**Solar rhinoceros beetle toy: product brief**

**Who and why**
- The customer is an importer of toys and school science kits that supplies a large retail chain and renegotiates prices with it each year.
- It wants a black toy rhinoceros beetle, sold assembled, with a long forked horn and six spiny legs. It creeps over a table in sunlight and shows children what solar power does.

**Volume and price**
- 200,000 a year.
- Aim: 1.10 US dollars ex works, packed.

**What it must do**
- Creep forward at 25 mm/s or more on a smooth table in full sun.
- Start by itself in the sun and stop when shaded. No battery and no charging.
- Match the lesson sheets: a 0.55 V supply, with no more than 0.04 W drawn.
- Work in dry air up to 35 °C, including on a sunny windowsill.

**Size and mass**
- Fit the importer's existing blister pocket: 125 mm long, 55 mm wide, 42 mm high.
- Weigh no more than 16 g.

**Safety**
- For children of five and over, under EN 71-1 and ASTM F963.
- Anything a child can grip stays on under a pull of 67 N.
- No point fails the sharp-point gauge.
- A finger that pushes the horn aside must not break it.

**Our shop and suppliers**
- We are a general toy maker with a toolroom, presses, moulding machines, printing, sewing, die cutting, ultrasonic welding, painting and hand assembly.
- Regular suppliers deliver springs, screws, turned parts, gears, circuit boards, motors, cells, magnets, wire, adhesives and packaging.

The designer's answer:

**What sunlight has to move**

The mass limit of 16 g is a weight of 0.157 N. The toy comes to about 15 g with leads and glue, and I size the drive for that, or 0.15 N. The supply is fixed at 0.55 V, which is what one silicon junction gives. A cell loses 2.2 mV/K, and behind a window in 35 °C air I expect it to reach about 60 °C, so the hot cell is the sizing case. The other hard load is a child's 67 N pull, several hundred times the toy's weight.

**Shaking instead of walking**

Driven legs or wheels are the obvious layout. At 25 mm/s a 10 mm wheel turns at 48 rpm, while a small motor on this supply turns at about 4,700 rpm. That needs a reduction near 100:1, so several gear stages, axles and bearings. Hinged legs would add cranks. The price aim rules both out.

Instead, a motor spins an off-centre weight, and the toy stands on slanted soft pegs. Once a turn the pegs are pressed down, bend and push forward. Once a turn they are unloaded and slip after the body. The six legs then only have to look right, and they hang more than 6 mm clear of the floor.

**A pull greater than the toy's weight**

The pegs unload only if the weight pulls harder than gravity. The tungsten alloy weight has 0.91 g at 1.04 mm from the axis.

- Cool cell, 4,700 rpm: 0.00091 × 0.00104 × 492² = 0.23 N.
- Cell at 60 °C, 4,200 rpm: 0.18 N, still above 0.157 N at the mass limit.

The speeds are estimates. The motor is a bought coreless unit, 6 mm across and 12 mm long, with 7 ohms. Lifting the weight takes 0.00091 × 9.81 × 1.04 = 0.0093 mN m. Stalled at 67 mA and 0.45 mN m/A, the motor gives 0.030 mN m, so it can start in any position. The overhung weight loads the front bush with 0.23 × 10.2 / 7.3 = 0.32 N, or 0.4 MPa on a 0.8 mm shaft and 1 mm of bronze, which is light.

The can is glued in two rigid saddles in the belly, because a soft mount would swallow the shaking. A rib under the back stops 0.1 mm above the can and keeps it in place if the glue fails. The weight clears the floor below it by 0.7 mm.

**One cell, no electronics**

A 22 × 14 mm monocrystalline cell gives 90 mA in full sun, and the motor runs on about 42 mA. Cells in series would exceed the 0.55 V rating. A capacitor would keep the toy running in shade. So the circuit is one loop: cell, two tabs, two leads, motor. A board with a connector would do nothing that two solder joints don't, and the price aim leaves it out.

The brittle cell sits on 0.5 mm foam tape in a recess 1.7 mm deep. Its bus strip lies 0.8 mm below the deck that carries the clear dome.

**Ten pegs that stand level**

The pegs are Shore A 70 TPE, 2.1 mm thick at the root and 1.7 mm at the tip. They lean 22° from upright with their tips toward the tail. With a modulus of about 5.5 MPa, a rear peg under a tenth of the weight bends 0.015 × sin 22° × 8.4³ / (3 × 5.5 × 0.64) = 0.3 mm. A Shore A 40 grade, about a third as stiff, would bend about 1 mm before any shaking, and the toy would sag.

The body stands 4.5° nose down, so each pair of pegs has its own length and all the tips meet the floor. They span about 30 mm lengthwise and 10.6 mm between rows. The horn overhangs far in front of them, so the 2.3 g motor goes in the abdomen.

**A horn that folds**

The horn shaft is 2.8 × 3.2 mm. In ABS it would yield at 40 MPa × 2.5 mm³ / 29 mm = 3.4 N at the tip, less than a finger's push. I use Shore D 55 TPU, which folds aside and springs back.

The head has a pin and a key, each 0.1 mm larger than its seat in the chin. The thorax shell comes down over the head and keeps the key in. Two 1 mm ribs tie the chin to the front posts, so that it doesn't bend away from the shell when the horn is pulled forward.

**Legs shut in, not fixed one by one**

Six separate legs would mean six placements and six joints. One TPU frame carries them all and also backs the pegs. It drops into a tray under the belly, followed by the peg pad and a plate flush with the keel: 1.2, 0.9 and 1.1 mm in a depth of 3.3 mm. Only the plate is glued.

Feet, spines and claws are at least 1.8 mm thick, though the legs look blunter for it. A slim middle foot of 0.88 mm² would tear near 35 N at about 40 MPa. At 1.8 mm they hold 2.5 mm² × 40 MPa = 100 N, against a child's 67 N.

**Moulds that open simply**

At 200,000 a year every plastic piece is injection moulded in its own colour. There are eight moulds.

- **Belly, belly plate and both shells:** black ABS. Along the flanks the shells meet the belly 3.5 mm below the body's widest line, where the seam is tucked under. They part at the widest line, or on the seam where it rises above that, and the core forms the undersides of the flanks. The inside must still draw, so the walls grow from about 1.2 mm to 2.5 mm on the abdomen and 2.9 mm on the thorax. Only the thorax needs a slide, for the face under its point.
- **Horn and leg frame:** TPU, with partings that follow their curves.
- **Peg pad:** drawn along the pegs' slant, so it has no undercut.
- **Dome:** clear PC from a polished mould.

The foam pad is cut on a steel-rule die. Motor with weight and leads, and cell with tabs and edge tape, are bought as units.

**Assembly with short leads**

1. Lay the belly on its back. Drop in the leg frame, then glue on the plate with the pegs pushed through it.
2. Turn it over and glue in the motor. Push in the head and glue the thorax shell over it.
3. Stick the foam pad and cell in the abdomen shell, with the tabs through their holes.
4. Stand that shell tail up over the motor's terminals and solder the leads, which are too short to reach the weight. Try the toy under a lamp.
5. Fold the leads beside the can, glue the shell down, then glue the dome with UV acrylic, which doesn't fog it.

The toy can't be opened for repair. Glue replaces screws for the sake of price.

**Check against the brief**

- **Pocket, 125 × 55 × 42 mm:** met, at 110 × 49 × 37 mm over claws, spines and horn tips.
- **Mass, 16 g:** not shown yet. As drawn it is about 15 g with leads and glue, which leaves some 1 g for the wider peg pad, tray and plate and the thorax's new pins and edge. The mass must be worked out again with these before release, and walls thinned if it exceeds the limit.
- **Speed, 25 mm/s:** to be tested with the new pegs. From those drawn I expect about 30 mm/s, from 75 shakes a second at 0.4 mm each. The toy will drift, since nothing steers it.
- **Starts in sun, stops in shade, no battery:** the circuit meets the last two. Starting rests on estimated torques and is to be tested. With no switch, it also runs whenever it is lit in its pack.
- **0.55 V, 0.04 W:** met. It draws 0.52 × 0.042 = 0.022 W running and about 0.03 W stalled.
- **35 °C air:** to be tested, with 0.18 N of pull expected against 0.15 N of weight.
- **67 N pull:** missed at the pegs and at a horn pulled straight up. Feet, spines and claws should hold, at 100 N. The pegs are weaker: at about 10 MPa, 2.3 mm² of TPE tears near 23 N, and their pad overlaps the plate's slots by only 0.15 mm a side. They must be of TPU of the same hardness, on a pad too wide to be drawn through the slots, with their thickness worked out anew, as a stiffer peg may creep less. Tray and plate must widen with the pad, for which the keel has little room. Pulled forward, the horn should hold, but the chin's strength is an estimate to be tested. Pulled up by its point, the thorax shell puts about 180 N on its two pins, or 35 MPa, close to the yield of ABS. A horn pulled straight up pries harder still, and I don't expect 67 N there. The thorax shell must get a second pair of glued pins beside the chin, sized, like its edge over the head, for that upward pull. The glued dome, abdomen shell and belly plate are to be tested, above all when pried at one edge.
- **Sharp points:** to be tested. Soft spines that end 0.56 mm across, or a hard point of 1 × 0.45 mm on the thorax, would enter the gauge's opening of 1.02 × 1.15 mm. Spines and claws 1.8 mm thick stay out of it, and so does the thorax's point, which ends 1.3 mm wide and 1.25 mm thick.
- **Horn pushed aside:** to be tested on first samples. The TPU is chosen to fold and spring back.
- **Rest of EN 71-1 and ASTM F963:** to be tested.
- **Price, 1.10 dollars:** not costed. Direct drive, no board or connector, one leg frame and no screws serve it.

The model that follows doesn't have the new peg pad, thorax pins and thorax edge over the head yet. I won't release it without all of them, since a child could pull parts off it.

design.py (build123d, millimetres) builds the pieces and their assembly, and ends with product, the parts list, where each made piece names the folder of its shop programs. Its other words: bodies: what moves as one, the first standing still; joins: how the copies of a body hold; joints: a tree, each at 0 in the pose drawn; rolls: how it runs on the floor; cables: drawn only; order: each copy with the way it comes from, and how far; show: about six seconds of the product at work; along: threaded on before the wire is fixed; limbs: a latch, tab or flap that bends as part of its piece; yearly: how many are made in a year; spec: the ratings, loads, sizes and flows of such a product; drives: what moves each axis. Part 1 of 2:

FILE: design.py
import functools
import math

from build123d import *


# Solar rhinoceros beetle. Shells, belly and horn are drawn in the body's frame: x toward the horn, zero in
# the groove behind the thorax, z = 0 on the girth, the body's widest line.
GIRTH_HEIGHT = 15.1  # above the floor, at the groove
PITCH = 4.5  # it stands nose down on its pegs
WALL, FLOOR = 1.2, 1  # floors are hidden, and thinner
DRAFT = 1.5
PLAY = 0.2  # in glued and loose fits: twice what a moulding strays
GRIP = 0.1  # by which a soft piece is larger than the seat that holds it until the body is shut
LEAD_IN = 0.3
INSIDE_ROUND = 0.5
THROUGH = 16  # longer than any wall is high

# Contours: rear x, rear z, front x, front z, half width, taper toward the front, fullness behind, fullness in front,
# and on the thorax the share by which its two ridges stand out.
# Abdomen and thorax are each one round body from the keel up; shell and belly share that skin, without crease or step.
KEEL = -8.2  # the flat underside
DECK = (-34, 5, -1.5, 9.3, 11, 0.18, 2.4, 2.9)  # the flat on the back that carries the dome
ABDOMEN = [
    (-25.6, KEEL, -2.6, KEEL, 7.4, 0.04, 2.8, 3.7),
    (-28.3, -7.7, -1.9, -7.7, 9.6, 0.05, 2.45, 3.7),
    (-31.4, -6.4, -1.3, -6.4, 12.1, 0.05, 2.25, 3.8),
    (-34.6, -4.5, -0.8, -4.5, 14.4, 0.04, 2.05, 4),
    (-37.3, -2.3, -0.4, -2.3, 16.1, 0.02, 1.95, 4.3),
    (-38.4, 0, -0.2, 0, 16.7, 0.01, 1.9, 4.4),
    (-37.5, 1.9, -0.35, 3, 16.1, 0.02, 1.95, 4.35),
    (-36.3, 3.2, -0.55, 5.9, 14.7, 0.05, 2.05, 4.15),
    (-35.1, 4.2, -0.9, 8.1, 12.9, 0.11, 2.2, 3.65),
    DECK,
]
THORAX = [
    (3.4, KEEL, 10.7, KEEL, 6.4, 0.02, 2.9, 2.3),
    (2.4, -7.7, 12.3, -7.7, 8.3, 0.05, 2.8, 2.2),
    (1.5, -6.4, 14.3, -6.4, 10.7, 0.08, 2.75, 2.1),
    (0.8, -4.5, 16.4, -4.5, 13, 0.1, 2.75, 2.02),
    (0.35, -2.3, 17.9, -2.3, 14.7, 0.11, 2.8, 2),
    (0.2, 0, 18.4, 0, 15.3, 0.11, 2.8, 2.03),
    (0.35, 3, 18.2, 2, 14.6, 0.11, 2.8, 2.07),
    (0.9, 5.7, 18, 4.1, 12.3, 0.12, 2.8, 2.15, 0.01),
    (2.5, 7.8, 17.9, 6.2, 9.4, 0.12, 2.65, 2.2, 0.04),
    (5.8, 9.1, 18.1, 8.1, 6.9, 0.1, 2.4, 2.15, 0.09),
    (9.9, 10.3, 18.6, 9.9, 5.1, 0.1, 2.2, 2.1, 0.11),
    (14, 11.9, 19.4, 11.5, 3.8, 0.08, 2.1, 2, 0.08),
    (17.5, 13.4, 20.4, 12.8, 2.5, 0.05, 2, 2, 0.02),
    (19.95, 14.6, 21.55, 13.75, 1.5, 0, 2, 2),
    (21.6, 15.55, 22.2, 14.45, 0.65, 0, 2, 2),  # the point is blunt, and too thick for the sharp-point gauge
]
SHELL_ROW, BELLY_ROWS = 3, 8  # the shells' skin starts at the one, the belly's ends before the other
ABDOMEN_ROOM = [
    (-37, -4.5, -1.25, -4.5, 14.45, 0.03, 1.82, 4.1),
    (-36.85, -2.4, -1.35, -1.6, 14.35, 0.03, 1.82, 4.1),
    (-36.65, -0.4, -1.45, 1.2, 14.2, 0.03, 1.82, 4.1),
    (-36.2, 1.3, -1.6, 3.7, 13.9, 0.035, 1.85, 4.05),
    (-35.4, 2.5, -1.8, 5.7, 13.2, 0.055, 1.95, 3.95),
    (-34.3, 3.3, -2.2, 7.1, 12, 0.09, 2.15, 3.7),
    (-33, 3.9, -2.9, 7.9, 10.3, 0.13, 2.3, 3.3),
]
THORAX_ROOM = [
    (1.3, -4.5, 17, -4.5, 12.65, 0.15, 3, 2.02),
    (1.4, -2, 16.9, -2.3, 12.55, 0.15, 3, 2.02),
    (1.5, 0.6, 16.8, -0.1, 12.4, 0.15, 2.95, 2.02),
    (1.65, 3.1, 16.7, 2, 11.95, 0.14, 2.85, 2.03),
    (2.1, 5.1, 16.6, 3.7, 10.6, 0.12, 2.7, 2.08),
    (3.1, 6.6, 16.5, 5.3, 8.4, 0.11, 2.55, 2.15),
    (5, 7.5, 16.4, 6.7, 6.2, 0.1, 2.45, 2.15),
    (8, 8.4, 16.3, 8, 4.3, 0.1, 2.3, 2.1),
    (11.3, 9.4, 16.2, 9.2, 2.8, 0.1, 2.15, 2),
    (14, 10.4, 16.1, 10.3, 1.3, 0, 2, 2),
]
RIDGE_AT, RIDGE_WIDTH = 62, 16  # they run from the point down to the shoulders: degrees round a contour, from its front
WAIST_FROM, WAIST_TO, WAIST_CURVE = 150, 40, 0.7  # it leaves the abdomen and meets the thorax so many degrees from their rears

# The flush seam between shells and belly is tucked under the flanks, and sweeps up at the tail, in the waist and at the chin
SEAM_LEVEL, SEAM_GAP = -3.5, 0.05
SEAM_SWEEPS = [(-40, 11, 30, 2), (1.3, 4.2, 18, 6.8), (22, 5, 12, 4.8)]  # x, reach along, reach across, rise
GROOVE_DEPTH, GROOVE_WIDTH = 0.2, 0.35  # of the two seams under the thorax's point
BROW_REAR, BROW_SLOPE = 16, 0.62  # panel under the point: rear x, slope of its top edge
BROW = [(5.9, -4), (5.9, 0), (5.8, 4), (5, 6.6), (3.9, 8.6), (3, 11), (2.6, 15.5)]  # its side seams: y, z
REAR_BOWL = [  # inside the belly
    (-37, 4.5, -1.3, 4.5, 15.5, 0.01, 1.9, 4.1),
    (-36.9, 1.8, -1.4, 1.8, 15.45, 0.01, 1.9, 4.1),
    (-36.5, -0.9, -1.5, -0.9, 15.15, 0.02, 1.95, 4.1),
    (-34.6, -3.2, -1.8, -3.2, 13.9, 0.03, 2, 4),
    (-31.2, -5.2, -2.3, -5.2, 11.7, 0.05, 2.2, 3.8),
    (-27.6, -6.7, -2.9, -6.7, 9, 0.05, 2.45, 3.7),
]
FRONT_BOWL = [
    (1.25, 4.5, 17.2, 4.5, 14.05, 0.08, 2.6, 2.05),
    (1.35, 1.8, 17.05, 1.8, 13.95, 0.085, 2.6, 2.05),
    (1.5, -0.9, 16.8, -0.9, 13.65, 0.09, 2.6, 2.05),
    (1.75, -3.2, 15.8, -3.2, 12.55, 0.1, 2.6, 2.02),
    (2.4, -5.2, 13.9, -5.2, 10.4, 0.08, 2.65, 2.08),
    (3.2, -6.7, 11.8, -6.7, 7.8, 0.05, 2.7, 2.2),
]
CHIN = [
    (13, 0, 24.6, 0, 4.2, 0.04, 5, 2.2),
    (13, -1.3, 23.7, -1.3, 4.15, 0.04, 5, 2.7),
    (13, -2.6, 22.9, -2.6, 4, 0.05, 5, 3.2),
    (13, -3.7, 22, -3.7, 3.1, 0, 5, 3.4),
]
CHEEK_KNOB = (21.5, 3.6, -1.5, 1.1, 0.9)  # x, y, z of its tip, radius at the seam and at the tip
KNOB_RISE = 0.25
BULKHEAD, WAIST_CORE = 1.3, (4, 12)  # closes the groove from below, and is cored thin by a pocket on each side

# Horn: the legs' TPU, so that it folds aside under a finger and springs back. Limb rows: x, y, z, half size in the limb's plane, half size across it
HORN = [
    (15.6, 0, 0, 2.1, 4.1), (17.2, 0, 0, 2.1, 4.1), (19, 0, 0, 2.1, 4.15), (21, 0, 0, 2.1, 4.4), (23, 0, 0.3, 1.9, 3.6), (25, 0, 0.8, 1.6, 2.4),
    (28, 0, 1.9, 1.45, 1.75), (32, 0, 3.7, 1.4, 1.65), (36, 0, 6, 1.4, 1.6), (40, 0, 9, 1.4, 1.6), (44, 0, 12.8, 1.4, 1.6),
    (47.2, 0, 16.6, 1.4, 1.65), (49, 0, 18.9, 1.35, 1.85), (50.1, 0, 20.4, 1.25, 2.35), (50.7, 0, 21.4, 0.95, 2.95), (51.05, 0, 22.05, 0.45, 3.3),
]
FORK_ROOT, FORK_RISE = (50.7, 0, 21.5), 62
FORK_D, FORK_BEND, FORK_SWEEP, FORK_PRONG, FORK_BLEND = 2.2, 4, 42, 4.1, 1
HEAD_PIN = (21, 2.4)  # x, length
THROAT = (18.6, 2.7, 2.5)  # keyway in the chin: front x, half width, depth
HEAD_KEY = (2.6, 2.2)  # length, depth
CHIN_RIB_END = 17.2  # x, inside the keyway's cheeks

# Legs, left side, z from the plane that they lie in. All six are one frame of TPU, Shore D 55, and fold aside under a knock
# Feet, spines and claws are nowhere under 1.8 thick: they must bear a child's pull, and stay out of the sharp-point gauge
LEG_LEVEL = -6.1
SOCKET_LIP = 0.5  # the belly flares out this far over the root of each thigh
FLARE_BELOW, FLARE_BLEND = 4.5, 1  # the flare dies away upward at the girth, and downward over this height
ROOT_WIDTH, ROOT_HEIGHT, ROOT_ROUND = 2.4, 2.6, 0.6
ROOT_REACH, ROOT_LAP = 3, 0.6  # reach: into the socket; lap: into the thigh
FRAME_TOP, FRAME_THICK = -4.9, 1.2
STUD_X, STUD_D, STUD_HEIGHT = -4, 2, 1.2  # carries the sprue and locates the frame in the belly's floor
THIGH_GAP = 0.15
SPINE_BLEND = 0.5
# socket: x, y, turn; flare: its reach along the belly, behind and in front; thigh: distance from the socket, half width, half height; claws: base, tip, their radii
LEGS = {
    "Front": {
        "socket": (7.5, 12, -21), "flare": (4.6, 3.1),
        "thigh": [(THIGH_GAP, 1.9, 1.5), (2.2, 1.55, 1.4), (4.4, 1.4, 1.35), (6.6, 1.25, 1.2)],
        "shin": [(9.7, 17.6, 0, 1.5, 1.45), (11.5, 19.1, 0.1, 1.3, 1.45), (14, 19.8, 0.25, 1.15, 1.4), (17, 19.9, 0.4, 1.1, 1.4), (20, 19.5, 0.55, 1.25, 1.4), (24, 18.9, 0.8, 1.35, 1.4)],
        "spines": [[(16.8, 19.8, 0.4, 1.2, 0.9), (17.2, 20.8, 0.4, 1.05, 0.9), (17.6, 21.8, 0.4, 0.95, 0.9), (18, 22.8, 0.4, 0.9, 0.9)],
                   [(21.3, 19.3, 0.65, 1.2, 0.9), (21.5, 20.4, 0.65, 1.05, 0.9), (21.7, 21.5, 0.65, 0.95, 0.9), (21.9, 22.6, 0.65, 0.9, 0.9)]],
        "foot": [(22, 19.1, 0.65, 0.95, 0.95), (23.6, 19.1, 0.75, 0.95, 0.95), (25.6, 19.3, 0.85, 0.95, 0.95), (27.8, 19.4, 0.95, 0.95, 0.95), (29.8, 19.3, 1.05, 1.2, 1.1), (31.6, 19.1, 1.15, 1.4, 1.15)],
        "claws": [((30.8, 19.45, 1.1), (33, 20.4, 1.2), 0.98, 0.9), ((30.8, 18.95, 1.1), (32.9, 17.7, 1.2), 0.98, 0.9)],
    },
    "Middle": {
        "socket": (-4.7, 12, -7), "flare": (3.4, 2.8),
        "thigh": [(THIGH_GAP, 1.8, 1.5), (1.6, 1.4, 1.35), (3.2, 1.15, 1.15), (4.8, 0.95, 1)],
        "shin": [(-4, 16.3, 0, 1.15, 1.15), (-4.6, 18.2, 0, 1.1, 1.25), (-6.2, 19.9, 0, 1.15, 1.4), (-8.8, 21, 0, 1.25, 1.4), (-13.2, 21.5, 0, 1.3, 1.4)],
        "spines": [[(-7, 20.3, 0, 1.2, 0.9), (-7, 21.5, 0, 1.05, 0.9), (-7, 22.6, 0, 0.95, 0.9), (-7, 23.7, 0, 0.9, 0.9)],
                   [(-11.2, 21.3, 0, 1.2, 0.9), (-11.2, 22.3, 0, 1.05, 0.9), (-11.2, 23.3, 0, 0.95, 0.9), (-11.2, 24.3, 0, 0.9, 0.9)]],
        "foot": [(-11.4, 21.4, 0, 0.95, 0.95), (-14.3, 21.6, 0, 0.95, 0.95), (-17, 21.7, 0, 1.2, 1.1), (-19.6, 21.8, 0, 1.4, 1.15)],
        "claws": [((-18.8, 22.05, 0), (-20.7, 23, 0), 0.98, 0.9), ((-18.8, 21.5, 0), (-20.7, 20.6, 0), 0.98, 0.9)],
    },
    "Hind": {
        "socket": (-24.4, 13, 20), "flare": (3.6, 4.2),
        "thigh": [(THIGH_GAP, 2.1, 1.45), (1.2, 1.8, 1.3), (2.3, 1.45, 1.1), (3.4, 1.15, 0.95)],
        "shin": [(-25.3, 15.7, 0, 1.3, 1.1), (-27.4, 16.8, 0, 1.1, 1.2), (-31, 17.4, 0, 1.2, 1.4), (-35, 17.8, 0, 1.2, 1.4), (-39, 18.1, 0, 1.2, 1.4)],
        "spines": [[(-31.4, 17.5, 0, 1.2, 0.9), (-31.8, 18.7, 0, 1.05, 0.9), (-32.2, 19.9, 0, 0.95, 0.9), (-32.6, 21.1, 0, 0.9, 0.9)],
                   [(-35.7, 17.9, 0, 1.2, 0.9), (-36.1, 19.1, 0, 1.05, 0.9), (-36.5, 20.3, 0, 0.95, 0.9), (-36.9, 21.5, 0, 0.9, 0.9)]],
        "foot": [(-38.4, 18.1, 0, 0.95, 0.95), (-42, 18.2, -0.6, 0.95, 0.95), (-45.5, 17.8, -1.6, 0.95, 0.95), (-49, 17.2, -2.8, 1.15, 1.05), (-51.8, 16.6, -3.7, 1.4, 1.15)],
        "claws": [((-51.1, 17, -3.5), (-52.8, 17.9, -4.1), 0.98, 0.9), ((-51.1, 16.5, -3.5), (-52.4, 15.2, -3.9), 0.98, 0.9)],
    },
}

# Shell pins and the belly's posts
PIN, PIN_LENGTH, PIN_STEM, POST = 2, 3, 2.6, 3.8
STEM_DRAFT = 0.8
POSTS = [(-6, 9.2), (-28, 5.6), (8.5, 3.2)]  # on the left side
POST_PLACES = [(x, side * y) for x, y in POSTS for side in (1, -1)]
ABDOMEN_PINS = [(x, y) for x, y in POST_PLACES if x < 0]
THORAX_PINS = [(x, y) for x, y in POST_PLACES if x > 0]

# Dome: scale of the deck's contour, height above it
DOME_RIM = [(0.99, 0), (0.98, 0.8)]
DOME_CROWN = [DOME_RIM[-1], (0.8, 1.55), (0.61, 2.1), (0.42, 2.45), (0.23, 2.64), (0.04, 2.7)]
DOME_ROOM = [(0.8, 0), (0.61, 0.8), (0.42, 1.25), (0.23, 1.45), (0.04, 1.5)]
DOME_PINS = [(-3, 0), (-32.6, 0), (-15.8, -9.5), (-21, 9.9)]  # the side pins are staggered
DOME_HOLE, DOME_PIN_LENGTH = 1.7, 2.4

# Solar cell, stuck on a pad of double-sided foam tape in a recess of the deck
CELL_X, CELL_LENGTH, CELL_WIDTH, CELL_THICK = -18.3, 22, 14, 0.3
RECESS_X, RECESS_LENGTH, RECESS_WIDTH, RECESS_CORNER, RECESS_DEPTH = -18, 25.4, 15.6, 3, 1.7
SUN_VOLTS = 0.55
FINGERS, FINGER_PITCH, FINGER_WIDTH, FINGER_THICK = 7, 1.85, 0.16, 0.04
STRIP_X, STRIP_WIDTH, STRIP_THICK = 9.2, 0.9, 0.1  # x from the cell's middle
TAB_BRIDGE, TAB_DROP, TAB_LAP = 0.2, 3.4, 4  # beyond the cell's edge, down through the floor, soldered on the cell's back
TAB_HOLE, TAB_HOLE_Y = 2, 6.6
TAPE_LENGTH = 2
FOAM_X, FOAM_LENGTH, FOAM_WIDTH, FOAM_THICK, FOAM_CORNER = -1.3, 18.4, 13, 0.5, 1.5  # it ends short of the tabs

# Coreless vibration motor 0612, along x with the weight toward the tail
MOTOR_X, MOTOR_Z = -19.5, -0.4  # the can's front face
MOTOR_D, MOTOR_LENGTH, CAN_WALL, CAN_FRONT, CAP_LENGTH = 6, 12, 0.3, 0.5, 1.2
NECK_D, NECK_LENGTH, TUBE_D, TUBE_LENGTH = 2.4, 0.8, 2, 7.5
SHAFT_D, BUSH_D, BUSH_LENGTH, SHAFT_PLAY = 0.8, 1.5, 1, 0.04
MAGNET_D, MAGNET_LENGTH = 4.2, 6.3
COIL_D, COIL_WALL, COIL_LENGTH, COIL_BACK = 5.1, 0.3, 7.6, 8.8
SUPPORT_THICK, COMMUTATOR_D, COMMUTATOR_LENGTH, BRUSH_THICK = 1, 1.3, 1.8, 0.1
TERMINAL_Y, TERMINAL_D, TERMINAL_LENGTH = 1.5, 0.6, 0.5
WEIGHT_R, WEIGHT_HUB, WEIGHT_LENGTH, WEIGHT_START = 2.8, 1, 4, 1.2
SADDLES, SADDLE_WIDTH, SADDLE_RISE, RIB = (-16.5, -10.5), 8.4, 2, 1
KEEPER_WIDTH, KEEPER_RISE = 4.4, 1.6  # rib under the deck, over the can between the saddles
STOP_WIDTH, STOP_DROP = 4, 1.5
LEAD_D = 0.6
LEAD_LOOP = [((-4.8, 3.8, MOTOR_Z), (0, 1, 0)), ((-7.4, 6, -0.8), (-1, 0.1, -0.1)), ((-11.6, 6.8, -0.6), (-1, 0.1, 0.3)),
             ((-13.6, 7.1, 1.7), (0, 0, 1))]  # places and headings

# Peg pad: two rows of slanted pegs, tips toward the tail, in TPE of Shore A 70
PEG_X, PEG_PITCH, PEG_PLACES = -22, 5.8, (0, 1, 2, 3, 5)  # none at the waist
PEG_Y, PEG_ROOT, PEG_TIP, PEG_LEAN = 5.3, 1.05, 0.85, 22
PEG_FLEX = 1.5  # degrees, under the toy's weight and the shaking
PAD_THICK, PAD_RAIL, PAD_CORNER = 0.9, 2.9, 0.6
PEG_BOSS = 2.7  # fills the peg's hole in the belly plate

# Belly plate: lies flush in the keel, and shuts the leg frame and the peg pad into a tray
TRAY_GAP = 0.3  # round the pad
PLATE_THICK, PLATE_MARGIN = 1.1, 1.1
PLATE_PINS, PLATE_PIN_LENGTH = [(-17.2, 0), (-8.4, 0)], 2.2
PIP_D, PIP_HEIGHT = 1.4, 0.3  # they sink 0.2 into the pad, and keep pad and frame up against the belly

UPRIGHT = (Align.CENTER, Align.CENTER, Align.MIN)
HANGING = (Align.CENTER, Align.CENTER, Align.MAX)
DECK_SLOPE = (DECK[3] - DECK[1]) / (DECK[2] - DECK[0])
SLANT = Vector(math.tan(math.radians(PEG_LEAN - PITCH)), 0, 1)  # up the pegs, for each mm of height
TRAY_TOP = FRAME_TOP + FLOOR  # the belly's floor over the tray
PAD_TOP = FRAME_TOP - FRAME_THICK
PLATE_TOP = KEEL + PLATE_THICK
PAD_MIDDLE, PLATE_MIDDLE = PAD_TOP - PAD_THICK / 2, KEEL + PLATE_THICK / 2
SOCKETS = [(kind, side) for kind in LEGS for side in (1, -1)]
STANCE = Pos(0, 0, GIRTH_HEIGHT) * Rot(0, PITCH, 0)


def deck(x, y=0, below=0):
    """The plane of the deck, or one under it, with its origin at x, y."""
    return Plane((x, y, DECK[1] + (x - DECK[0]) * DECK_SLOPE - below), x_dir=(1, 0, DECK_SLOPE), z_dir=(-DECK_SLOPE, 0, 1))


def egg(turn, rear, z_rear, front, z_front, half, taper, full_rear, full_front, ridge=0):
    """The point of an egg-shaped contour that lies so many degrees round from its rear; a fullness of 2 is an ellipse, 5 nearly square."""
    c, s = -math.cos(math.radians(turn)), -math.sin(math.radians(turn))
    n = full_front if c > 0 else full_rear
    crest = math.exp(-((math.degrees(math.acos(c)) - RIDGE_AT) / RIDGE_WIDTH) ** 2)
    r = (abs(c) ** n + abs(s) ** n) ** (-1 / n) * (1 + ridge * crest)
    return Vector(rear, half * s * r * (1 - taper * c * r), z_rear) + Vector(front - rear, 0, z_front - z_rear) * ((1 + c * r) / 2)


def ring(points):
    return Face(Wire([Edge.make_spline(points, periodic=True, parameters=list(range(len(points) + 1)))]))


def contour(*row, count=32):
    return ring([egg(360 * k / count, *row) for k in range(count)])


def contours(rows):
    return [contour(*row) for row in rows]


def doubled(rows):
    """The rows, and one more on the smooth curve between each two."""
    rows = [(*row, 0)[:9] for row in rows]
    ends = [[3 * a - 3 * b + c for a, b, c in zip(*three)] for three in (rows[:3], rows[:-4:-1])]
    run = [ends[0], *rows, ends[1]]
    halves = [[(9 * (b + c) - a - d) / 16 for a, b, c, d in zip(*run[k:k + 4])] for k in range(len(rows) - 1)]
    return [row for pair in zip(rows, halves) for row in pair] + rows[-1:]


def flank(row, kinds, first=0, last=180, step=5):
    """Points on the left of a contour, from rear to front. Near the legs' level it swells out to the lip of each socket."""
    count, slope, points = round((last - first) / step), (row[3] - row[1]) / (row[2] - row[0]), []
    for turn in (first + (last - first) * k / count for k in range(count + 1)):
        point = egg(-turn, *row)
        height = min((point.Z - LEG_LEVEL) / (-LEG_LEVEL if point.Z > LEG_LEVEL else FLARE_BELOW), 1)
        for kind in kinds:
            mouth, (behind, ahead) = Plane(socket_place(kind)), LEGS[kind]["flare"]
            across, out, _ = mouth.to_local_coords(point)
            short = (SOCKET_LIP - out + math.hypot(SOCKET_LIP - out, FLARE_BLEND)) / 2
            share = math.cos(height * math.pi / 2) ** 2 * math.exp(-(across / (ahead if across > 0 else behind)) ** 2)
            point += (mouth.y_dir + Vector(0, 0, mouth.y_dir.X * slope)) * short * share * (1 - math.cos(math.radians(turn)) ** 8)
        points.append(point)
    return points


def both_sides(left):
    return ring(left + [Vector(p.X, -p.Y, p.Z) for p in left[-2:0:-1]])


def shell_contours(rows, kinds):
    return [both_sides(flank(row, kinds)) for row in doubled(rows)[2 * SHELL_ROW:]]


def belly_contours():
    """Level sections round abdomen and thorax, with the waist as a smooth hollow between them."""
    sections = []
    for abdomen, thorax in list(zip(doubled(ABDOMEN), doubled(THORAX)))[:2 * BELLY_ROWS - 2]:
        rear, front = flank(abdomen, ["Middle", "Hind"], last=WAIST_FROM, step=4), flank(thorax, ["Front"], first=WAIST_TO)
        pull = WAIST_CURVE * (front[0] - rear[-1]).length
        waist = Edge.make_bezier(rear[-1], rear[-1] + (rear[-1] - rear[-2]).normalized() * pull, front[0] + (front[0] - front[1]).normalized() * pull, front[0])
        left = rear + [Vector(waist.geom_adaptor().Value(k / 6)) for k in range(1, 6)] + front
        sections.append(both_sides([Vector(p.X, p.Y, abdomen[3]) for p in left]))
    return sections


def seam_height(x, y):
    return SEAM_LEVEL + sum(rise * math.exp(-((x - at) / along) ** 2 - (y / across) ** 2) for at, along, across, rise in SEAM_SWEEPS)


@functools.cache
def under_seam():
    """All that lies under the seam between the shells and the belly."""
    seam = Face.make_surface_from_array_of_points([[(x, y, seam_height(x, y)) for y in range(-32, 33, 4)] for x in range(-54, 41, 2)], tol=0.005)
    return Solid.extrude(seam, (0, 0, -2 * THROUGH))


def dome_contours(rows):
    """The deck's contour, shrunk toward its middle and lifted."""
    x, z, run, rise = (DECK[0] + DECK[2]) / 2, (DECK[1] + DECK[3]) / 2, (DECK[2] - DECK[0]) / 2, (DECK[3] - DECK[1]) / 2
    return [contour(x - run * f, z - rise * f + h, x + run * f, z + rise * f + h, DECK[4] * f, *DECK[5:]) for f, h in rows]


def ovals(rows, across=(0, 0, 1), count=None):
    """Oval sections square to a limb's centre line: one at each row, or a count of them at even steps."""
    line = Edge.make_spline([row[:3] for row in rows])
    if count:
        sizes = Edge.make_spline([(line.param_at_point(row[:3]) * 10 * line.length, *row[3:]) for row in rows])
        rows = [(*(line @ t), *tuple(sizes @ t)[1:]) for t in (k / (count - 1) for k in range(count))]
    sections = []
    for *at, along, over in rows:
        way = line.tangent_at(Vector(at))
        oval = contour(-over, 0, over, 0, along, 0, 2, 2, count=12)
        sections.append(Plane(at, x_dir=way.cross(Vector(across)).cross(way), z_dir=way) * oval)
    return sections


def spike(base, tip, base_r, tip_r):
    """A cone with a ball tip: a prong, a knob, a claw or a peg."""
    way = Vector(tip) - Vector(base)
    lean = math.asin((base_r - tip_r) / way.length)
    with BuildPart() as cone:
        with BuildSketch(Plane.XZ):
            with BuildLine():
                flank = (tip_r * math.cos(lean), way.length + tip_r * math.sin(lean))
                Polyline((0, way.length + tip_r), (0, 0), (base_r, 0), flank)
                RadiusArc(flank, (0, way.length + tip_r), -tip_r)
            make_face()
        revolve(axis=Axis.Z)
    return cone.part.moved(Plane(base, x_dir=way.cross(Vector(0, 0, 1)).cross(way) if way.X or way.Y else (1, 0, 0), z_dir=way).location)


def socket_place(kind, side=1, z=0):
    x, y, turn = LEGS[kind]["socket"]
    return Pos(x, side * y, z) * Rot(0, 0, turn if side > 0 else 180 - turn)


def peg_x(place, z=PAD_MIDDLE):
    return PEG_X + place * PEG_PITCH + (z - KEEL) * SLANT.X


def rails(grow=0, z=PAD_MIDDLE):
    """Plan of the pad, and grown of the frame, the tray and the plate: a field over eight pegs, a neck, a bar over the front two."""
    first, last, front = (peg_x(PEG_PLACES[k], z) for k in (0, -2, -1))
    width = PAD_RAIL + 2 * grow
    with BuildSketch() as plan:
        with Locations(((first + last) / 2, 0)):
            RectangleRounded(last - first + width, 2 * PEG_Y + width, width / 2)
        with Locations(((last + front) / 2, 0)):
            Rectangle(front - last, width)
        with Locations((front, 0)):
            SlotCenterToCenter(2 * PEG_Y, width, rotation=90)
        fillet([v for v in plan.vertices() if abs(abs(v.Y) - width / 2) < 0.01], PAD_CORNER)
    return plan.sketch


def rails_window():
    """The opening between the rails, in pad and frame."""
    first, last = peg_x(PEG_PLACES[0]), peg_x(PEG_PLACES[-2])
    return Pos((first + last) / 2, 0) * RectangleRounded(last - first - PAD_RAIL, 2 * PEG_Y - PAD_RAIL, PAD_CORNER, mode=Mode.PRIVATE)


def arms(width, lap=ROOT_LAP):
    """Plans of the six arms, in from each socket's mouth to the rails, and of the links from the front two to the front bar."""
    plans = []
    for kind, side in SOCKETS:
        _, y, turn = LEGS[kind]["socket"]
        reach = (y - PEG_Y) / math.cos(math.radians(turn)) if kind != "Front" else ROOT_REACH
        end = socket_place(kind, side) * Pos(0, -reach)
        with BuildSketch(end) as arm:
            Rectangle(width, reach + lap, align=(Align.CENTER, Align.MIN))
        plans.append(arm.sketch)
        if kind == "Front":
            with BuildSketch() as link:
                SlotCenterPoint((end.position + Vector(peg_x(PEG_PLACES[-1]), side * PEG_Y)) / 2, end.position, width - GRIP)
            plans.append(link.sketch)
    return plans


def socket_arch(kind, side):
    """The mouth of a socket, which the root of the thigh fills."""
    _, wide, high = LEGS[kind]["thigh"][0]
    with BuildPart() as arch:
        with BuildSketch(Plane.XZ):
            Ellipse(wide + GRIP, high + GRIP)
            Rectangle(2 * (wide + GRIP), LEG_LEVEL - KEEL + 1, align=(Align.CENTER, Align.MAX))
        extrude(amount=-ROOT_REACH)
    return socket_place(kind, side, LEG_LEVEL) * arch.part


def behind_seam(seam, x, length):
    """The zone that a seam encloses, seen along the body: the seam's left half is given as y, z."""
    with BuildPart() as zone:
        with BuildSketch(Plane.YZ.offset(x)):
            with BuildLine():
                Spline(*seam, *[(-y, z) for y, z in seam[::-1]])
                Line(seam[0], (-seam[0][0], seam[0][1]))
            make_face()
        extrude(amount=length)
    return zone.part


def shell_pins(places):
    """Pins inside a shell, each on a shoulder that stops on its post."""
    with BuildPart() as pins:
        with Locations(*places):
            Cylinder((PIN - PLAY) / 2, PIN_LENGTH, align=HANGING)
        chamfer(pins.edges().group_by(Axis.Z)[0], LEAD_IN)
    return pins.part


def shell_room(rows, places, *fittings):
    """The inside of a shell, less its fittings and the stems of its pins."""
    with BuildPart() as room:
        loft(contours(rows))
        for fitting in fittings:
            add(fitting, mode=Mode.SUBTRACT)
        with Locations(*places):
            Cone(PIN_STEM / 2, PIN_STEM / 2 + THROUGH * math.tan(math.radians(STEM_DRAFT)), THROUGH, align=UPRIGHT, mode=Mode.SUBTRACT)
        fillet([edge for edge in room.edges(Select.NEW) if edge.bounding_box().min.Z > INSIDE_ROUND], INSIDE_ROUND)
    return room.part


def pin_hole(seat):
    """From z = 0 down: a lead-in, the pin's seat, and room for glue below it."""
    r, depth = PIN / 2, seat + LEAD_IN
    with BuildPart() as hole:
        with BuildSketch(Plane.XZ):
            Polygon((0, 0), (0, -depth), (r, -depth), (r, -LEAD_IN / 2), (r + LEAD_IN / 2, 0), align=None)
        revolve(axis=Axis.Z)
    return hole.part


def under_deck():
    """The tub round the recess, a boss round each of the dome's holes, and the rib that keeps the motor in its cradle"""
    with BuildPart() as tub:
        with BuildSketch(deck(RECESS_X, below=RECESS_DEPTH + FLOOR)) as plan:
            RectangleRounded(RECESS_LENGTH + 2 * FLOOR, RECESS_WIDTH + 2 * FLOOR, RECESS_CORNER + FLOOR)
            with Locations(*[(deck(RECESS_X).to_local_coords(deck(x, y).origin).X, y) for x, y in DOME_PINS]):
                Circle(DOME_HOLE)
            # the front boss blends into the tub
            fillet(plan.vertices().sort_by_distance((RECESS_LENGTH / 2 + FLOOR, 0))[:2], INSIDE_ROUND)
        extrude(amount=RECESS_DEPTH + FLOOR, dir=(0, 0, 1))
        with BuildPart() as keeper:
            with BuildSketch(Plane.XY.offset(MOTOR_Z + KEEPER_RISE)):
                with Locations((sum(SADDLES) / 2, 0)):
                    Rectangle(RIB, KEEPER_WIDTH)
            extrude(amount=MOTOR_D - KEEPER_RISE, taper=-STEM_DRAFT)
            with BuildSketch(Plane.YZ):
                with Locations((0, MOTOR_Z)):
                    Circle((MOTOR_D + PLAY) / 2)
            extrude(amount=MOTOR_X, mode=Mode.SUBTRACT)
    return tub.part


def tab_places():
    return [(deck(CELL_X, below=RECESS_DEPTH + FLOOR / 2) * Pos(STRIP_X, side * TAB_HOLE_Y)).position for side in (1, -1)]


@functools.cache
def make_abdomen_shell():
    with BuildPart() as shell:
        loft(shell_contours(ABDOMEN, ["Middle", "Hind"]))
        add(shell_room(ABDOMEN_ROOM, ABDOMEN_PINS, under_deck()), mode=Mode.SUBTRACT)
        add(Pos(0, 0, SEAM_GAP) * under_seam(), mode=Mode.SUBTRACT)
        add(shell_pins(ABDOMEN_PINS))
        # recess for the cell, with a hole for each of its tabs
        with BuildSketch(deck(RECESS_X, below=RECESS_DEPTH)):
            RectangleRounded(RECESS_LENGTH, RECESS_WIDTH, RECESS_CORNER)
        extrude(amount=2 * RECESS_DEPTH, dir=(0, 0, 1), mode=Mode.SUBTRACT)
        with Locations(*tab_places()):
            Cylinder(TAB_HOLE / 2, 2 * FLOOR, mode=Mode.SUBTRACT)
        # holes for the dome's pins
        with Locations(*[deck(x, y, -1).origin for x, y in DOME_PINS]):
            Cylinder(DOME_HOLE / 2, RECESS_DEPTH + FLOOR + 1.5, align=HANGING, mode=Mode.SUBTRACT)
    return shell.part


def brow(rear, half, reach=THROUGH, foot=0):
    """The zone in front of the thorax, under the edges of its point."""
    x, z = (THORAX[-1][0] + THORAX[-1][2]) / 2, (THORAX[-1][1] + THORAX[-1][3]) / 2
    with BuildPart() as zone:
        with BuildSketch(Plane.XZ):
            Polygon((rear, foot), (x + reach, foot), (x + reach, z), (x, z), (rear, z - (x - rear) * BROW_SLOPE), align=None)
        extrude(amount=half, both=True)
    return zone.part


@functools.cache
def make_thorax_shell():
    with BuildPart() as bulb:
        loft(shell_contours(THORAX, ["Front"]))
    with BuildPart() as grooves:
        add(behind_seam(BROW, BROW_REAR, THROUGH))
        add(behind_seam([(y - GROOVE_WIDTH, z) for y, z in BROW], BROW_REAR, THROUGH), mode=Mode.SUBTRACT)
        add(Pos(0, 0, -1) * brow(BROW_REAR - 1, THROUGH, foot=-2), mode=Mode.INTERSECT)
        add(Pos(-GROOVE_DEPTH, 0, 0) * bulb.part, mode=Mode.SUBTRACT)
    with BuildPart() as shell:
        add(bulb.part)
        # the seams beside the face under the point
        add(grooves.part, mode=Mode.SUBTRACT)
        add(shell_room(THORAX_ROOM, THORAX_PINS), mode=Mode.SUBTRACT)
        add(Pos(0, 0, SEAM_GAP) * under_seam(), mode=Mode.SUBTRACT)
        add(shell_pins(THORAX_PINS))
        # arch that straddles the chin and bears on the head, right over its key
        x, _, _, high, _ = HORN[0]
        wide = CHIN[0][4] + PLAY
        with BuildSketch(Plane.YZ.offset(x - WALL)):
            Ellipse(wide, high)
            Rectangle(2 * wide, -SEAM_LEVEL, align=(Align.CENTER, Align.MAX))
        extrude(amount=4 * WALL, mode=Mode.SUBTRACT)
    return shell.part


def belly_room():
    """The inside of the belly, less the hump over the tray"""
    top = REAR_BOWL[0][1]
    with BuildPart() as room:
        loft(contours(REAR_BOWL))
        loft(contours(FRONT_BOWL))
        with BuildSketch(Plane.XY.offset(top)):
            with GridLocations(BULKHEAD + WAIST_CORE[0] - 2 * PLAY, 0, 2, 1):
                RectangleRounded(*WAIST_CORE, INSIDE_ROUND)
        extrude(amount=top - TRAY_TOP, dir=(0, 0, -1), taper=DRAFT)
        for plan in [rails(PLATE_MARGIN + FLOOR), *arms(ROOT_WIDTH + TRAY_GAP + 2 * FLOOR, WALL + SOCKET_LIP)]:
            extrude(Pos(0, 0, KEEL) * plan, amount=TRAY_TOP - KEEL, taper=STEM_DRAFT, mode=Mode.SUBTRACT)
    return room.part


def motor_cradle():
    """Two saddles, and a low wall against which the motor's back is set"""
    rise = MOTOR_Z + SADDLE_RISE - TRAY_TOP
    with BuildPart() as cradle:
        with BuildSketch(Plane.XY.offset(TRAY_TOP)):
            with Locations(*[(x, 0) for x in SADDLES]):
                Rectangle(RIB + 2 * rise * math.tan(math.radians(DRAFT)), SADDLE_WIDTH)
        extrude(amount=rise, taper=DRAFT)
        with BuildSketch(Plane.YZ):
            with Locations((0, MOTOR_Z + PLAY / 2)):
                Circle((MOTOR_D + PLAY) / 2)
                Rectangle(MOTOR_D + PLAY, MOTOR_D, align=(Align.CENTER, Align.MIN))
        extrude(amount=MOTOR_X, mode=Mode.SUBTRACT)
        chamfer([e for e in cradle.edges().group_by(Axis.Z)[-1].filter_by(Axis.X) if abs(e.center().Y) <= MOTOR_D / 2 + PLAY], LEAD_IN)
        with Locations((MOTOR_X + MOTOR_LENGTH + RIB / 2, 0, TRAY_TOP)):
            Box(RIB, STOP_WIDTH, MOTOR_Z - STOP_DROP - TRAY_TOP, align=UPRIGHT)
    return cradle.part


def posts(hull):
    """Six posts for the shells' pins, and two ribs that tie the chin to the front pair, all rooted in the hull's wall"""
    with BuildPart() as cones:
        with Locations(*POST_PLACES):
            Cone(POST / 2 - KEEL * math.tan(math.radians(DRAFT)), POST / 2, -KEEL, align=HANGING)
        # the ribs run into the keyway's cheeks, and keep the chin up under the arch when the horn is pulled
        start = THORAX_PINS[0][0]
        with BuildSketch():
            with Locations((start, 0)), GridLocations(0, THROAT[1] + CHIN[0][4], 1, 2):
                Rectangle(CHIN_RIB_END - start, RIB, align=(Align.MIN, Align.CENTER))
        extrude(amount=KEEL, taper=-STEM_DRAFT)
        add(Pos(0, 0, FLOOR / 2) * hull, mode=Mode.INTERSECT)
    return cones.part


@functools.cache
def make_belly():
    with BuildPart() as belly:
        # one smooth hull from tail to throat, which flares into the six sockets
        hull = loft(belly_contours())
        add(under_seam(), mode=Mode.INTERSECT)
        # the chin with its knobs
        loft(contours(CHIN))
        x, y, z, *radii = CHEEK_KNOB
        add([spike((x, side * y, 0), (x, side * y, z), *radii) for side in (1, -1)])
        add(belly_room(), mode=Mode.SUBTRACT)
        # keyway, cradle, posts and ribs
        with Locations((THROAT[0], 0, 0)):
            Box(THROAT[0] - CHIN[0][0], 2 * THROAT[1], THROAT[2], align=(Align.MAX, Align.CENTER, Align.MAX), mode=Mode.SUBTRACT)
        add([motor_cradle(), posts(hull)])
        add([socket_arch(kind, side) for kind, side in SOCKETS], mode=Mode.SUBTRACT)
        # the tray, with a groove out through each socket, a rebate for the plate and two bosses for its pins
        with BuildPart(mode=Mode.SUBTRACT):
            for plan in [rails(TRAY_GAP), *arms(ROOT_WIDTH + TRAY_GAP)]:
                extrude(Pos(0, 0, KEEL) * plan, amount=FRAME_TOP - KEEL, taper=STEM_DRAFT)
            extrude(Pos(0, 0, KEEL) * rails(PLATE_MARGIN + PLAY, PLATE_MIDDLE), amount=PLATE_THICK, taper=DRAFT)
            with Locations((0, 0, PLATE_TOP)), Locations(*PLATE_PINS):
                Cone(POST / 2, POST / 2 + THROUGH * math.tan(math.radians(DRAFT)), THROUGH, align=UPRIGHT, mode=Mode.SUBTRACT)
        # holes for the pins of shells, head and plate, and for the frame's stud
        add([Pos(x, y) * pin_hole(PIN_LENGTH) for x, y in POST_PLACES], mode=Mode.SUBTRACT)
        add(Pos(HEAD_PIN[0], 0) * pin_hole(HEAD_PIN[1]), mode=Mode.SUBTRACT)
        add([Pos(x, y, PLATE_TOP) * Rot(180, 0, 0) * pin_hole(PLATE_PIN_LENGTH) for x, y in PLATE_PINS], mode=Mode.SUBTRACT)
        with Locations((STUD_X, 0, FRAME_TOP)):
            Cylinder((STUD_D + PLAY) / 2, FLOOR, align=UPRIGHT, mode=Mode.SUBTRACT)
    return belly.part


@functools.cache
def make_belly_plate():
    """z = 0 is the face that lies in the belly's rebate; the other is flush with the keel"""
    between = [(peg_x(place + 0.5, PLATE_TOP), side * PEG_Y) for place in PEG_PLACES[:-2] for side in (1, -1)]
    between += [(peg_x(PEG_PLACES[-1], PLATE_TOP), side * PEG_Y / 2) for side in (1, -1)]
    with BuildPart() as plate:
        extrude(rails(PLATE_MARGIN, PLATE_MIDDLE), amount=-PLATE_THICK, taper=DRAFT)
        # a slot for each slanted peg
        with BuildSketch():
            with Locations(*[(peg_x(place, PLATE_MIDDLE), side * PEG_Y) for place in PEG_PLACES for side in (1, -1)]):
                SlotCenterToCenter(PLATE_THICK * SLANT.X, PEG_BOSS - GRIP)
        extrude(amount=-PLATE_THICK, mode=Mode.SUBTRACT)
        with Locations(*between):
            Cone(PIP_D / 2, PIP_D / 2 - PIP_HEIGHT, PIP_HEIGHT, align=UPRIGHT)
        with Locations(*PLATE_PINS):
            Cylinder((PIN - PLAY) / 2, PLATE_PIN_LENGTH, align=UPRIGHT)
        chamfer(plate.edges().group_by(Axis.Z)[-1], LEAD_IN)
    return plate.part


def fork():
    """A round bar bent to a V, with ball tips."""
    with BuildPart() as bar:
        with BuildSketch(Plane.XZ.rotated((0, 0, -FORK_SWEEP))):
            with Locations((-FORK_BEND, 0)):
                Circle(FORK_D / 2)
        revolve(axis=Axis.Z, revolution_arc=2 * FORK_SWEEP)
        for side in (1, -1):
            end = Rot(0, 0, -side * FORK_SWEEP)
            add(spike((end * Pos(-FORK_BEND, 0)).position, (end * Pos(-FORK_BEND, side * FORK_PRONG)).position, FORK_D / 2, FORK_D / 2))
    return bar.part.moved(Pos(*FORK_ROOT) * Rot(0, -FORK_RISE, 0) * Pos(FORK_BEND, 0, 0))


@functools.cache
def make_horn():
    with BuildPart() as horn:
        loft(ovals(HORN, across=(0, 1, 0), count=36))
        add(fork())
        fillet(horn.edges(Select.NEW), FORK_BLEND)
        # the head lies flat on the chin
        split(bisect_by=Plane.XY)
        # upper halves of the knobs on the cheeks
        x, y, _, *radii = CHEEK_KNOB
        add([spike((x, side * y, 0), (x, side * y, KNOB_RISE), *radii) for side in (1, -1)])
        # a pin and a round-ended key, both a push fit in the chin, set it straight and keep it upright
        with BuildPart() as root:
            with Locations((HEAD_PIN[0], 0)):
                Cylinder((PIN + GRIP) / 2, HEAD_PIN[1], align=HANGING)
            with BuildSketch():
                with Locations((THROAT[0] - (PLAY + HEAD_KEY[0]) / 2, 0)):
                    SlotOverall(2 * THROAT[1] + GRIP, HEAD_KEY[0], rotation=90)
            extrude(amount=-HEAD_KEY[1])
            chamfer([edge for foot in root.solids() for edge in foot.faces().sort_by(Axis.Z)[0].edges()], LEAD_IN)
    return horn.part


@functools.cache
def leg(kind):
    sizes, place = LEGS[kind], socket_place(kind)
    with BuildPart() as limb:
        loft(ovals(sizes["shin"]))
        add([loft(ovals(rows), mode=Mode.PRIVATE) for rows in sizes["spines"]])
        fillet(limb.edges(Select.NEW), SPINE_BLEND)
        loft(ovals(sizes["foot"]))
        for row in sizes["claws"]:
            add(spike(*row))
        loft(ovals([(*(place * Pos(0, out)).position, a, b) for out, a, b in sizes["thigh"]]))
    return limb.part


@functools.cache
def make_leg_frame():
    top = FRAME_TOP - LEG_LEVEL
    with BuildPart() as frame:
        # a flat ladder that backs every peg, with an arm to each socket
        with BuildSketch(Plane.XY.offset(top)):
            add([rails(TRAY_GAP / 2), *arms(ROOT_WIDTH)])
            add(rails_window(), mode=Mode.SUBTRACT)
        extrude(amount=-FRAME_THICK)
        # the arms are deeper and rounded where they lie in the sockets
        with BuildPart(mode=Mode.PRIVATE) as root:
            Box(ROOT_WIDTH, ROOT_REACH + ROOT_LAP, ROOT_HEIGHT, align=(Align.CENTER, Align.MIN, Align.MAX))
            fillet(root.edges().filter_by(Axis.Y).group_by(Axis.Z)[0], ROOT_ROUND)
        add([socket_place(kind, side, top) * Pos(0, -ROOT_REACH) * root.part for kind, side in SOCKETS])
        with Locations((STUD_X, 0, top)):
            Cylinder(STUD_D / 2, STUD_HEIGHT, align=UPRIGHT)
        chamfer(frame.edges().group_by(Axis.Z)[-1], LEAD_IN)
        # three legs on the left, and their mirror images
        add([leg(kind) for kind in LEGS])
        mirror([leg(kind) for kind in LEGS], about=Plane.XZ)
    return frame.part


@functools.cache
def make_dome():
    with BuildPart() as dome:
        loft(dome_contours(DOME_RIM))
        loft(dome_contours(DOME_CROWN))
        loft(dome_contours(DOME_ROOM), mode=Mode.SUBTRACT)
        with BuildPart() as pins:
            with Locations(*[deck(x, y, -0.4).origin for x, y in DOME_PINS]):
                Cylinder((DOME_HOLE - PLAY) / 2, DOME_PIN_LENGTH + 0.4, align=HANGING)
            chamfer([pin.edges().sort_by(Axis.Z)[0] for pin in pins.solids()], LEAD_IN)
    return dome.part


def peg_ends(place, side):
    """A peg's root inside its boss, and the centre of its tip, from the pad's top; the tips all touch the floor."""
    way, root = -SLANT.normalized(), Vector(peg_x(place, KEEL), side * PEG_Y, KEEL)
    length = ((STANCE * Pos(root)).position.Z - PEG_TIP) / math.cos(math.radians(PEG_LEAN))
    return [root + way * along - Vector(0, 0, PAD_TOP) for along in (-PLATE_THICK / 2, length)]


@functools.cache
def make_peg_pad():
    with BuildPart() as pad:
        # two rails, a neck and a bar, which lie inside the belly plate
        with BuildSketch(Pos(PAD_THICK / 2 * SLANT.X, 0)):
            add(rails())
            add(rails_window(), mode=Mode.SUBTRACT)
        extrude(amount=-PAD_THICK * SLANT.length, dir=SLANT.normalized())
        # a boss on each peg, as deep as the plate
        with BuildSketch():
            with Locations(*[(peg_x(place, PAD_TOP), side * PEG_Y) for place in PEG_PLACES for side in (1, -1)]):
                Circle(PEG_BOSS / 2)
        extrude(amount=(KEEL - PAD_TOP) * SLANT.length, dir=SLANT.normalized())
        chamfer(pad.edges().group_by(Axis.Z)[0], PLAY)
        add([spike(*peg_ends(place, side), PEG_ROOT, PEG_TIP) for place in PEG_PLACES for side in (1, -1)])
    return pad.part


def make_cell_pad():
    """Foam tape, adhesive on both faces: it holds the brittle cell and cushions it from the shaking"""
    with BuildPart() as foam:
        with BuildSketch():
            RectangleRounded(FOAM_LENGTH, FOAM_WIDTH, FOAM_CORNER)
        extrude(amount=FOAM_THICK)
    return foam.part


def make_solar_cell():
    with BuildPart() as cell:
        Box(CELL_LENGTH, CELL_WIDTH, CELL_THICK, align=UPRIGHT)
    return cell.part


def ribbon(start, level):
    """A tinned ribbon that runs level from y = start to beyond the cell's left edge, and comes ready bent down."""
    bend = CELL_WIDTH / 2 + TAB_BRIDGE
    with BuildPart() as tab:
        with BuildSketch(Plane.YZ.offset(STRIP_X)):
            Polygon((start, level), (bend, level), (bend, -TAB_DROP), (bend + STRIP_THICK, -TAB_DROP),
                    (bend + STRIP_THICK, level + STRIP_THICK), (start, level + STRIP_THICK), align=None)
        extrude(amount=STRIP_WIDTH / 2, both=True)
    return tab.part


def make_bus_strip():
    """The cell's front contact: collector fingers, and the ribbon across them, whose tail is the minus tab."""
    with BuildPart() as strip:
        add(ribbon(-CELL_WIDTH / 2, CELL_THICK))
        with Locations((STRIP_X, 0, CELL_THICK)), GridLocations(0, FINGER_PITCH, 1, FINGERS):
            Box(STRIP_X + CELL_LENGTH / 2 - 0.5, FINGER_WIDTH, FINGER_THICK, align=(Align.MAX, Align.CENTER, Align.MIN))
    return strip.part


def make_back_tab():
    """The plus tab, soldered on the cell's back at its right edge"""
    with BuildPart() as tab:
        mirror(ribbon(CELL_WIDTH / 2 - TAB_LAP, -STRIP_THICK), about=Plane.XZ)
    return tab.part

def make_edge_tape():
    """Insulates the cell's cut edge and its back contact where the bus strip passes them"""
    with BuildPart() as tape:
        with Locations((STRIP_X, CELL_WIDTH / 2)):
            Box(TAPE_LENGTH, TAB_BRIDGE, CELL_THICK, align=(Align.CENTER, Align.MIN, Align.MIN))
    return tape.part


def make_motor_can():
    """Drawn steel can with its bearing tube; the shaft points to +z from the front face."""
    r, back = MOTOR_D / 2, CAP_LENGTH - MOTOR_LENGTH
    with BuildPart() as can:
        with BuildSketch(Plane.XZ):
            Polygon((r, back), (r, -CAN_WALL), (r - CAN_WALL, 0), (NECK_D / 2, 0), (NECK_D / 2, NECK_LENGTH), (BUSH_D / 2, NECK_LENGTH),
                    (BUSH_D / 2, -TUBE_LENGTH), (TUBE_D / 2, -TUBE_LENGTH), (TUBE_D / 2, -CAN_FRONT), (r - CAN_WALL, -CAN_FRONT), (r - CAN_WALL, back), align=None)
        revolve(axis=Axis.Z)
    return can.part


def make_motor_magnet():
    with BuildPart() as magnet:
        Cylinder(MAGNET_D / 2, MAGNET_LENGTH, align=UPRIGHT)
        Hole(TUBE_D / 2)
    return magnet.part


def make_motor_bush():
    with BuildPart() as bush:
        Cylinder(BUSH_D / 2, BUSH_LENGTH, align=UPRIGHT)
        Hole((SHAFT_D + SHAFT_PLAY) / 2)
    return bush.part


def make_motor_end_cap():
    """Plug with the two brushes and their terminals; z = 0 is the motor's back."""
    with BuildPart() as cap:
        Cylinder(MOTOR_D / 2, CAP_LENGTH, align=UPRIGHT)
        Cylinder(MOTOR_D / 2 - CAN_WALL, 2 * CAP_LENGTH, align=UPRIGHT)
        with Locations((0, 0, CAP_LENGTH)):
            Cylinder(MAGNET_D / 2, CAP_LENGTH, align=UPRIGHT, mode=Mode.SUBTRACT)
            with GridLocations(0, COMMUTATOR_D + SHAFT_PLAY + BRUSH_THICK, 1, 2), Locations((0, 0, CAP_LENGTH / 2)):
                Box(MAGNET_D, BRUSH_THICK, CAP_LENGTH / 2, align=UPRIGHT)
        with GridLocations(0, 2 * TERMINAL_Y, 1, 2):
            Cylinder(TERMINAL_D / 2, TERMINAL_LENGTH, align=HANGING)
    return cap.part


def make_motor_rotor():
    """Shaft, cup coil, coil support and commutator."""
    with BuildPart() as rotor:
        with Locations((0, 0, -COIL_BACK)):
            Cylinder(COIL_D / 2, COIL_LENGTH, align=UPRIGHT)
            with Locations((0, 0, SUPPORT_THICK)):
                Cylinder(COIL_D / 2 - COIL_WALL, COIL_LENGTH, align=UPRIGHT, mode=Mode.SUBTRACT)
            Cylinder(COMMUTATOR_D / 2, COMMUTATOR_LENGTH, align=HANGING)
            Cylinder(SHAFT_D / 2, COIL_BACK + WEIGHT_START + WEIGHT_LENGTH, align=UPRIGHT)
    return rotor.part


def make_motor_weight():
    with BuildPart() as weight:
        with BuildSketch():
            Circle(WEIGHT_R)
            split(bisect_by=Plane.YZ, keep=Keep.BOTTOM)
            Circle(WEIGHT_HUB)
            Circle(SHAFT_D / 2, mode=Mode.SUBTRACT)
        extrude(amount=WEIGHT_LENGTH)
    return weight.part


LEG_PLANE = STANCE * Pos(0, 0, LEG_LEVEL)
PAD = STANCE * Pos(0, 0, PAD_TOP)
CELL = STANCE * deck(CELL_X, below=RECESS_DEPTH - FOAM_THICK).location
MOTOR = STANCE * Pos(MOTOR_X, 0, MOTOR_Z) * Rot(0, -90, 0)

if __name__ == "__main__":
    assembly = Compound(children=[
        STANCE * make_belly(),  # Belly-1
        STANCE * make_abdomen_shell(),  # Abdomen shell-1
        STANCE * make_thorax_shell(),  # Thorax shell-1
        STANCE * make_horn(),  # Horn-1
        STANCE * make_dome(),  # Dome-1
        PAD * make_peg_pad(),  # Peg pad-1
        LEG_PLANE * make_leg_frame(),  # Leg frame-1
        STANCE * Pos(0, 0, PLATE_TOP) * make_belly_plate(),  # Belly plate-1
        CELL * Pos(FOAM_X, 0, -FOAM_THICK) * make_cell_pad(),  # Cell pad-1
        CELL * make_solar_cell(),  # Solar cell-1
        CELL * make_bus_strip(),  # Bus strip-1
        CELL * make_back_tab(),  # Back tab-1
        CELL * make_edge_tape(),  # Edge tape-1
        MOTOR * make_motor_can(),  # Motor can-1
        MOTOR * Pos(0, 0, -TUBE_LENGTH) * make_motor_magnet(),  # Motor magnet-1
        MOTOR * Pos(0, 0, -TUBE_LENGTH) * make_motor_bush(),  # Motor bush-1
        MOTOR * Pos(0, 0, NECK_LENGTH - BUSH_LENGTH) * make_motor_bush(),  # Motor bush-2
        MOTOR * Pos(0, 0, -MOTOR_LENGTH) * make_motor_end_cap(),  # Motor end cap-1
        MOTOR * make_motor_rotor(),  # Motor rotor-1
        MOTOR * Pos(0, 0, WEIGHT_START) * make_motor_weight(),  # Motor weight-1
    ])


def point(place, x, y, z):
    return [round(v, 3) for v in (place * Pos(x, y, z)).position]


def heading(place, x, y, z):
    return [round(v, 5) for v in (place * Pos(x, y, z)).position - place.position]


def lead(side, finish):
    """From the motor's terminal, in a loop beside the can, to the end of the cell's tab, where it is soldered."""
    back = MOTOR_X + MOTOR_LENGTH + TERMINAL_LENGTH
    route = [((back, side * TERMINAL_Y, MOTOR_Z), (1, 0, 0))] + [((x, side * y, z), (u, side * v, w)) for (x, y, z), (u, v, w) in LEAD_LOOP]
    through = [["body", point(STANCE, *at), heading(STANCE, *toward)] for at, toward in route]
    through.append(["body", point(CELL, STRIP_X - STRIP_WIDTH / 2, side * (CELL_WIDTH / 2 + TAB_BRIDGE), LEAD_D - TAB_DROP), heading(CELL, 1, 0, 0)])
    return {"d": LEAD_D, "finish": finish, "through": through}


def peg_name(place, side):
    return f"peg {PEG_PLACES.index(place) + 1} {'left' if side > 0 else 'right'}"


def peg_flexure(place, side):
    """A peg bends back at its root when the weight presses it down."""
    root, tip = peg_ends(place, side)
    z, margin = KEEL - PAD_TOP, PAD_RAIL / 2
    box = [tuple(tip - Vector(margin, margin, margin)), (root.X + PEG_ROOT, root.Y + margin, z - 0.05)]
    return {"name": peg_name(place, side), "of": "Peg pad-1", "box": box, "at": point(PAD, root.X, root.Y, z), "axis": [0, 1, 0], "range": [0, PEG_FLEX]}


def hop(k):
    pegs = {peg_name(place, side): PEG_FLEX * (k % 2) for place in PEG_PLACES for side in (1, -1)}
    return {"move": {"shaker": 180 * k, "roll": 4 * k, **pegs}, "seconds": 0.5, "steady": True}


UP, DOWN = heading(STANCE, 0, 0, 1), heading(STANCE, 0, 0, -1)
MOULDINGS = {"ABS": ["Belly", "Belly plate", "Abdomen shell", "Thorax shell"], "TPU": ["Horn", "Leg frame"]}
MOTOR_UNIT = "coreless vibration motor 0612, 0.55 V 0.04 W, 7 ohm, starts at 0.3 V, with tungsten weight and leads"
CELL_UNIT = "monocrystalline solar cell 22 x 14, 0.55 V 90 mA, with two tabs and polyimide edge tape"
MOTOR_COPIES = ["Motor can-1", "Motor magnet-1", "Motor bush-1", "Motor bush-2", "Motor end cap-1", "Motor rotor-1", "Motor weight-1"]

product = {
    "name": "Solar rhinoceros beetle toy",
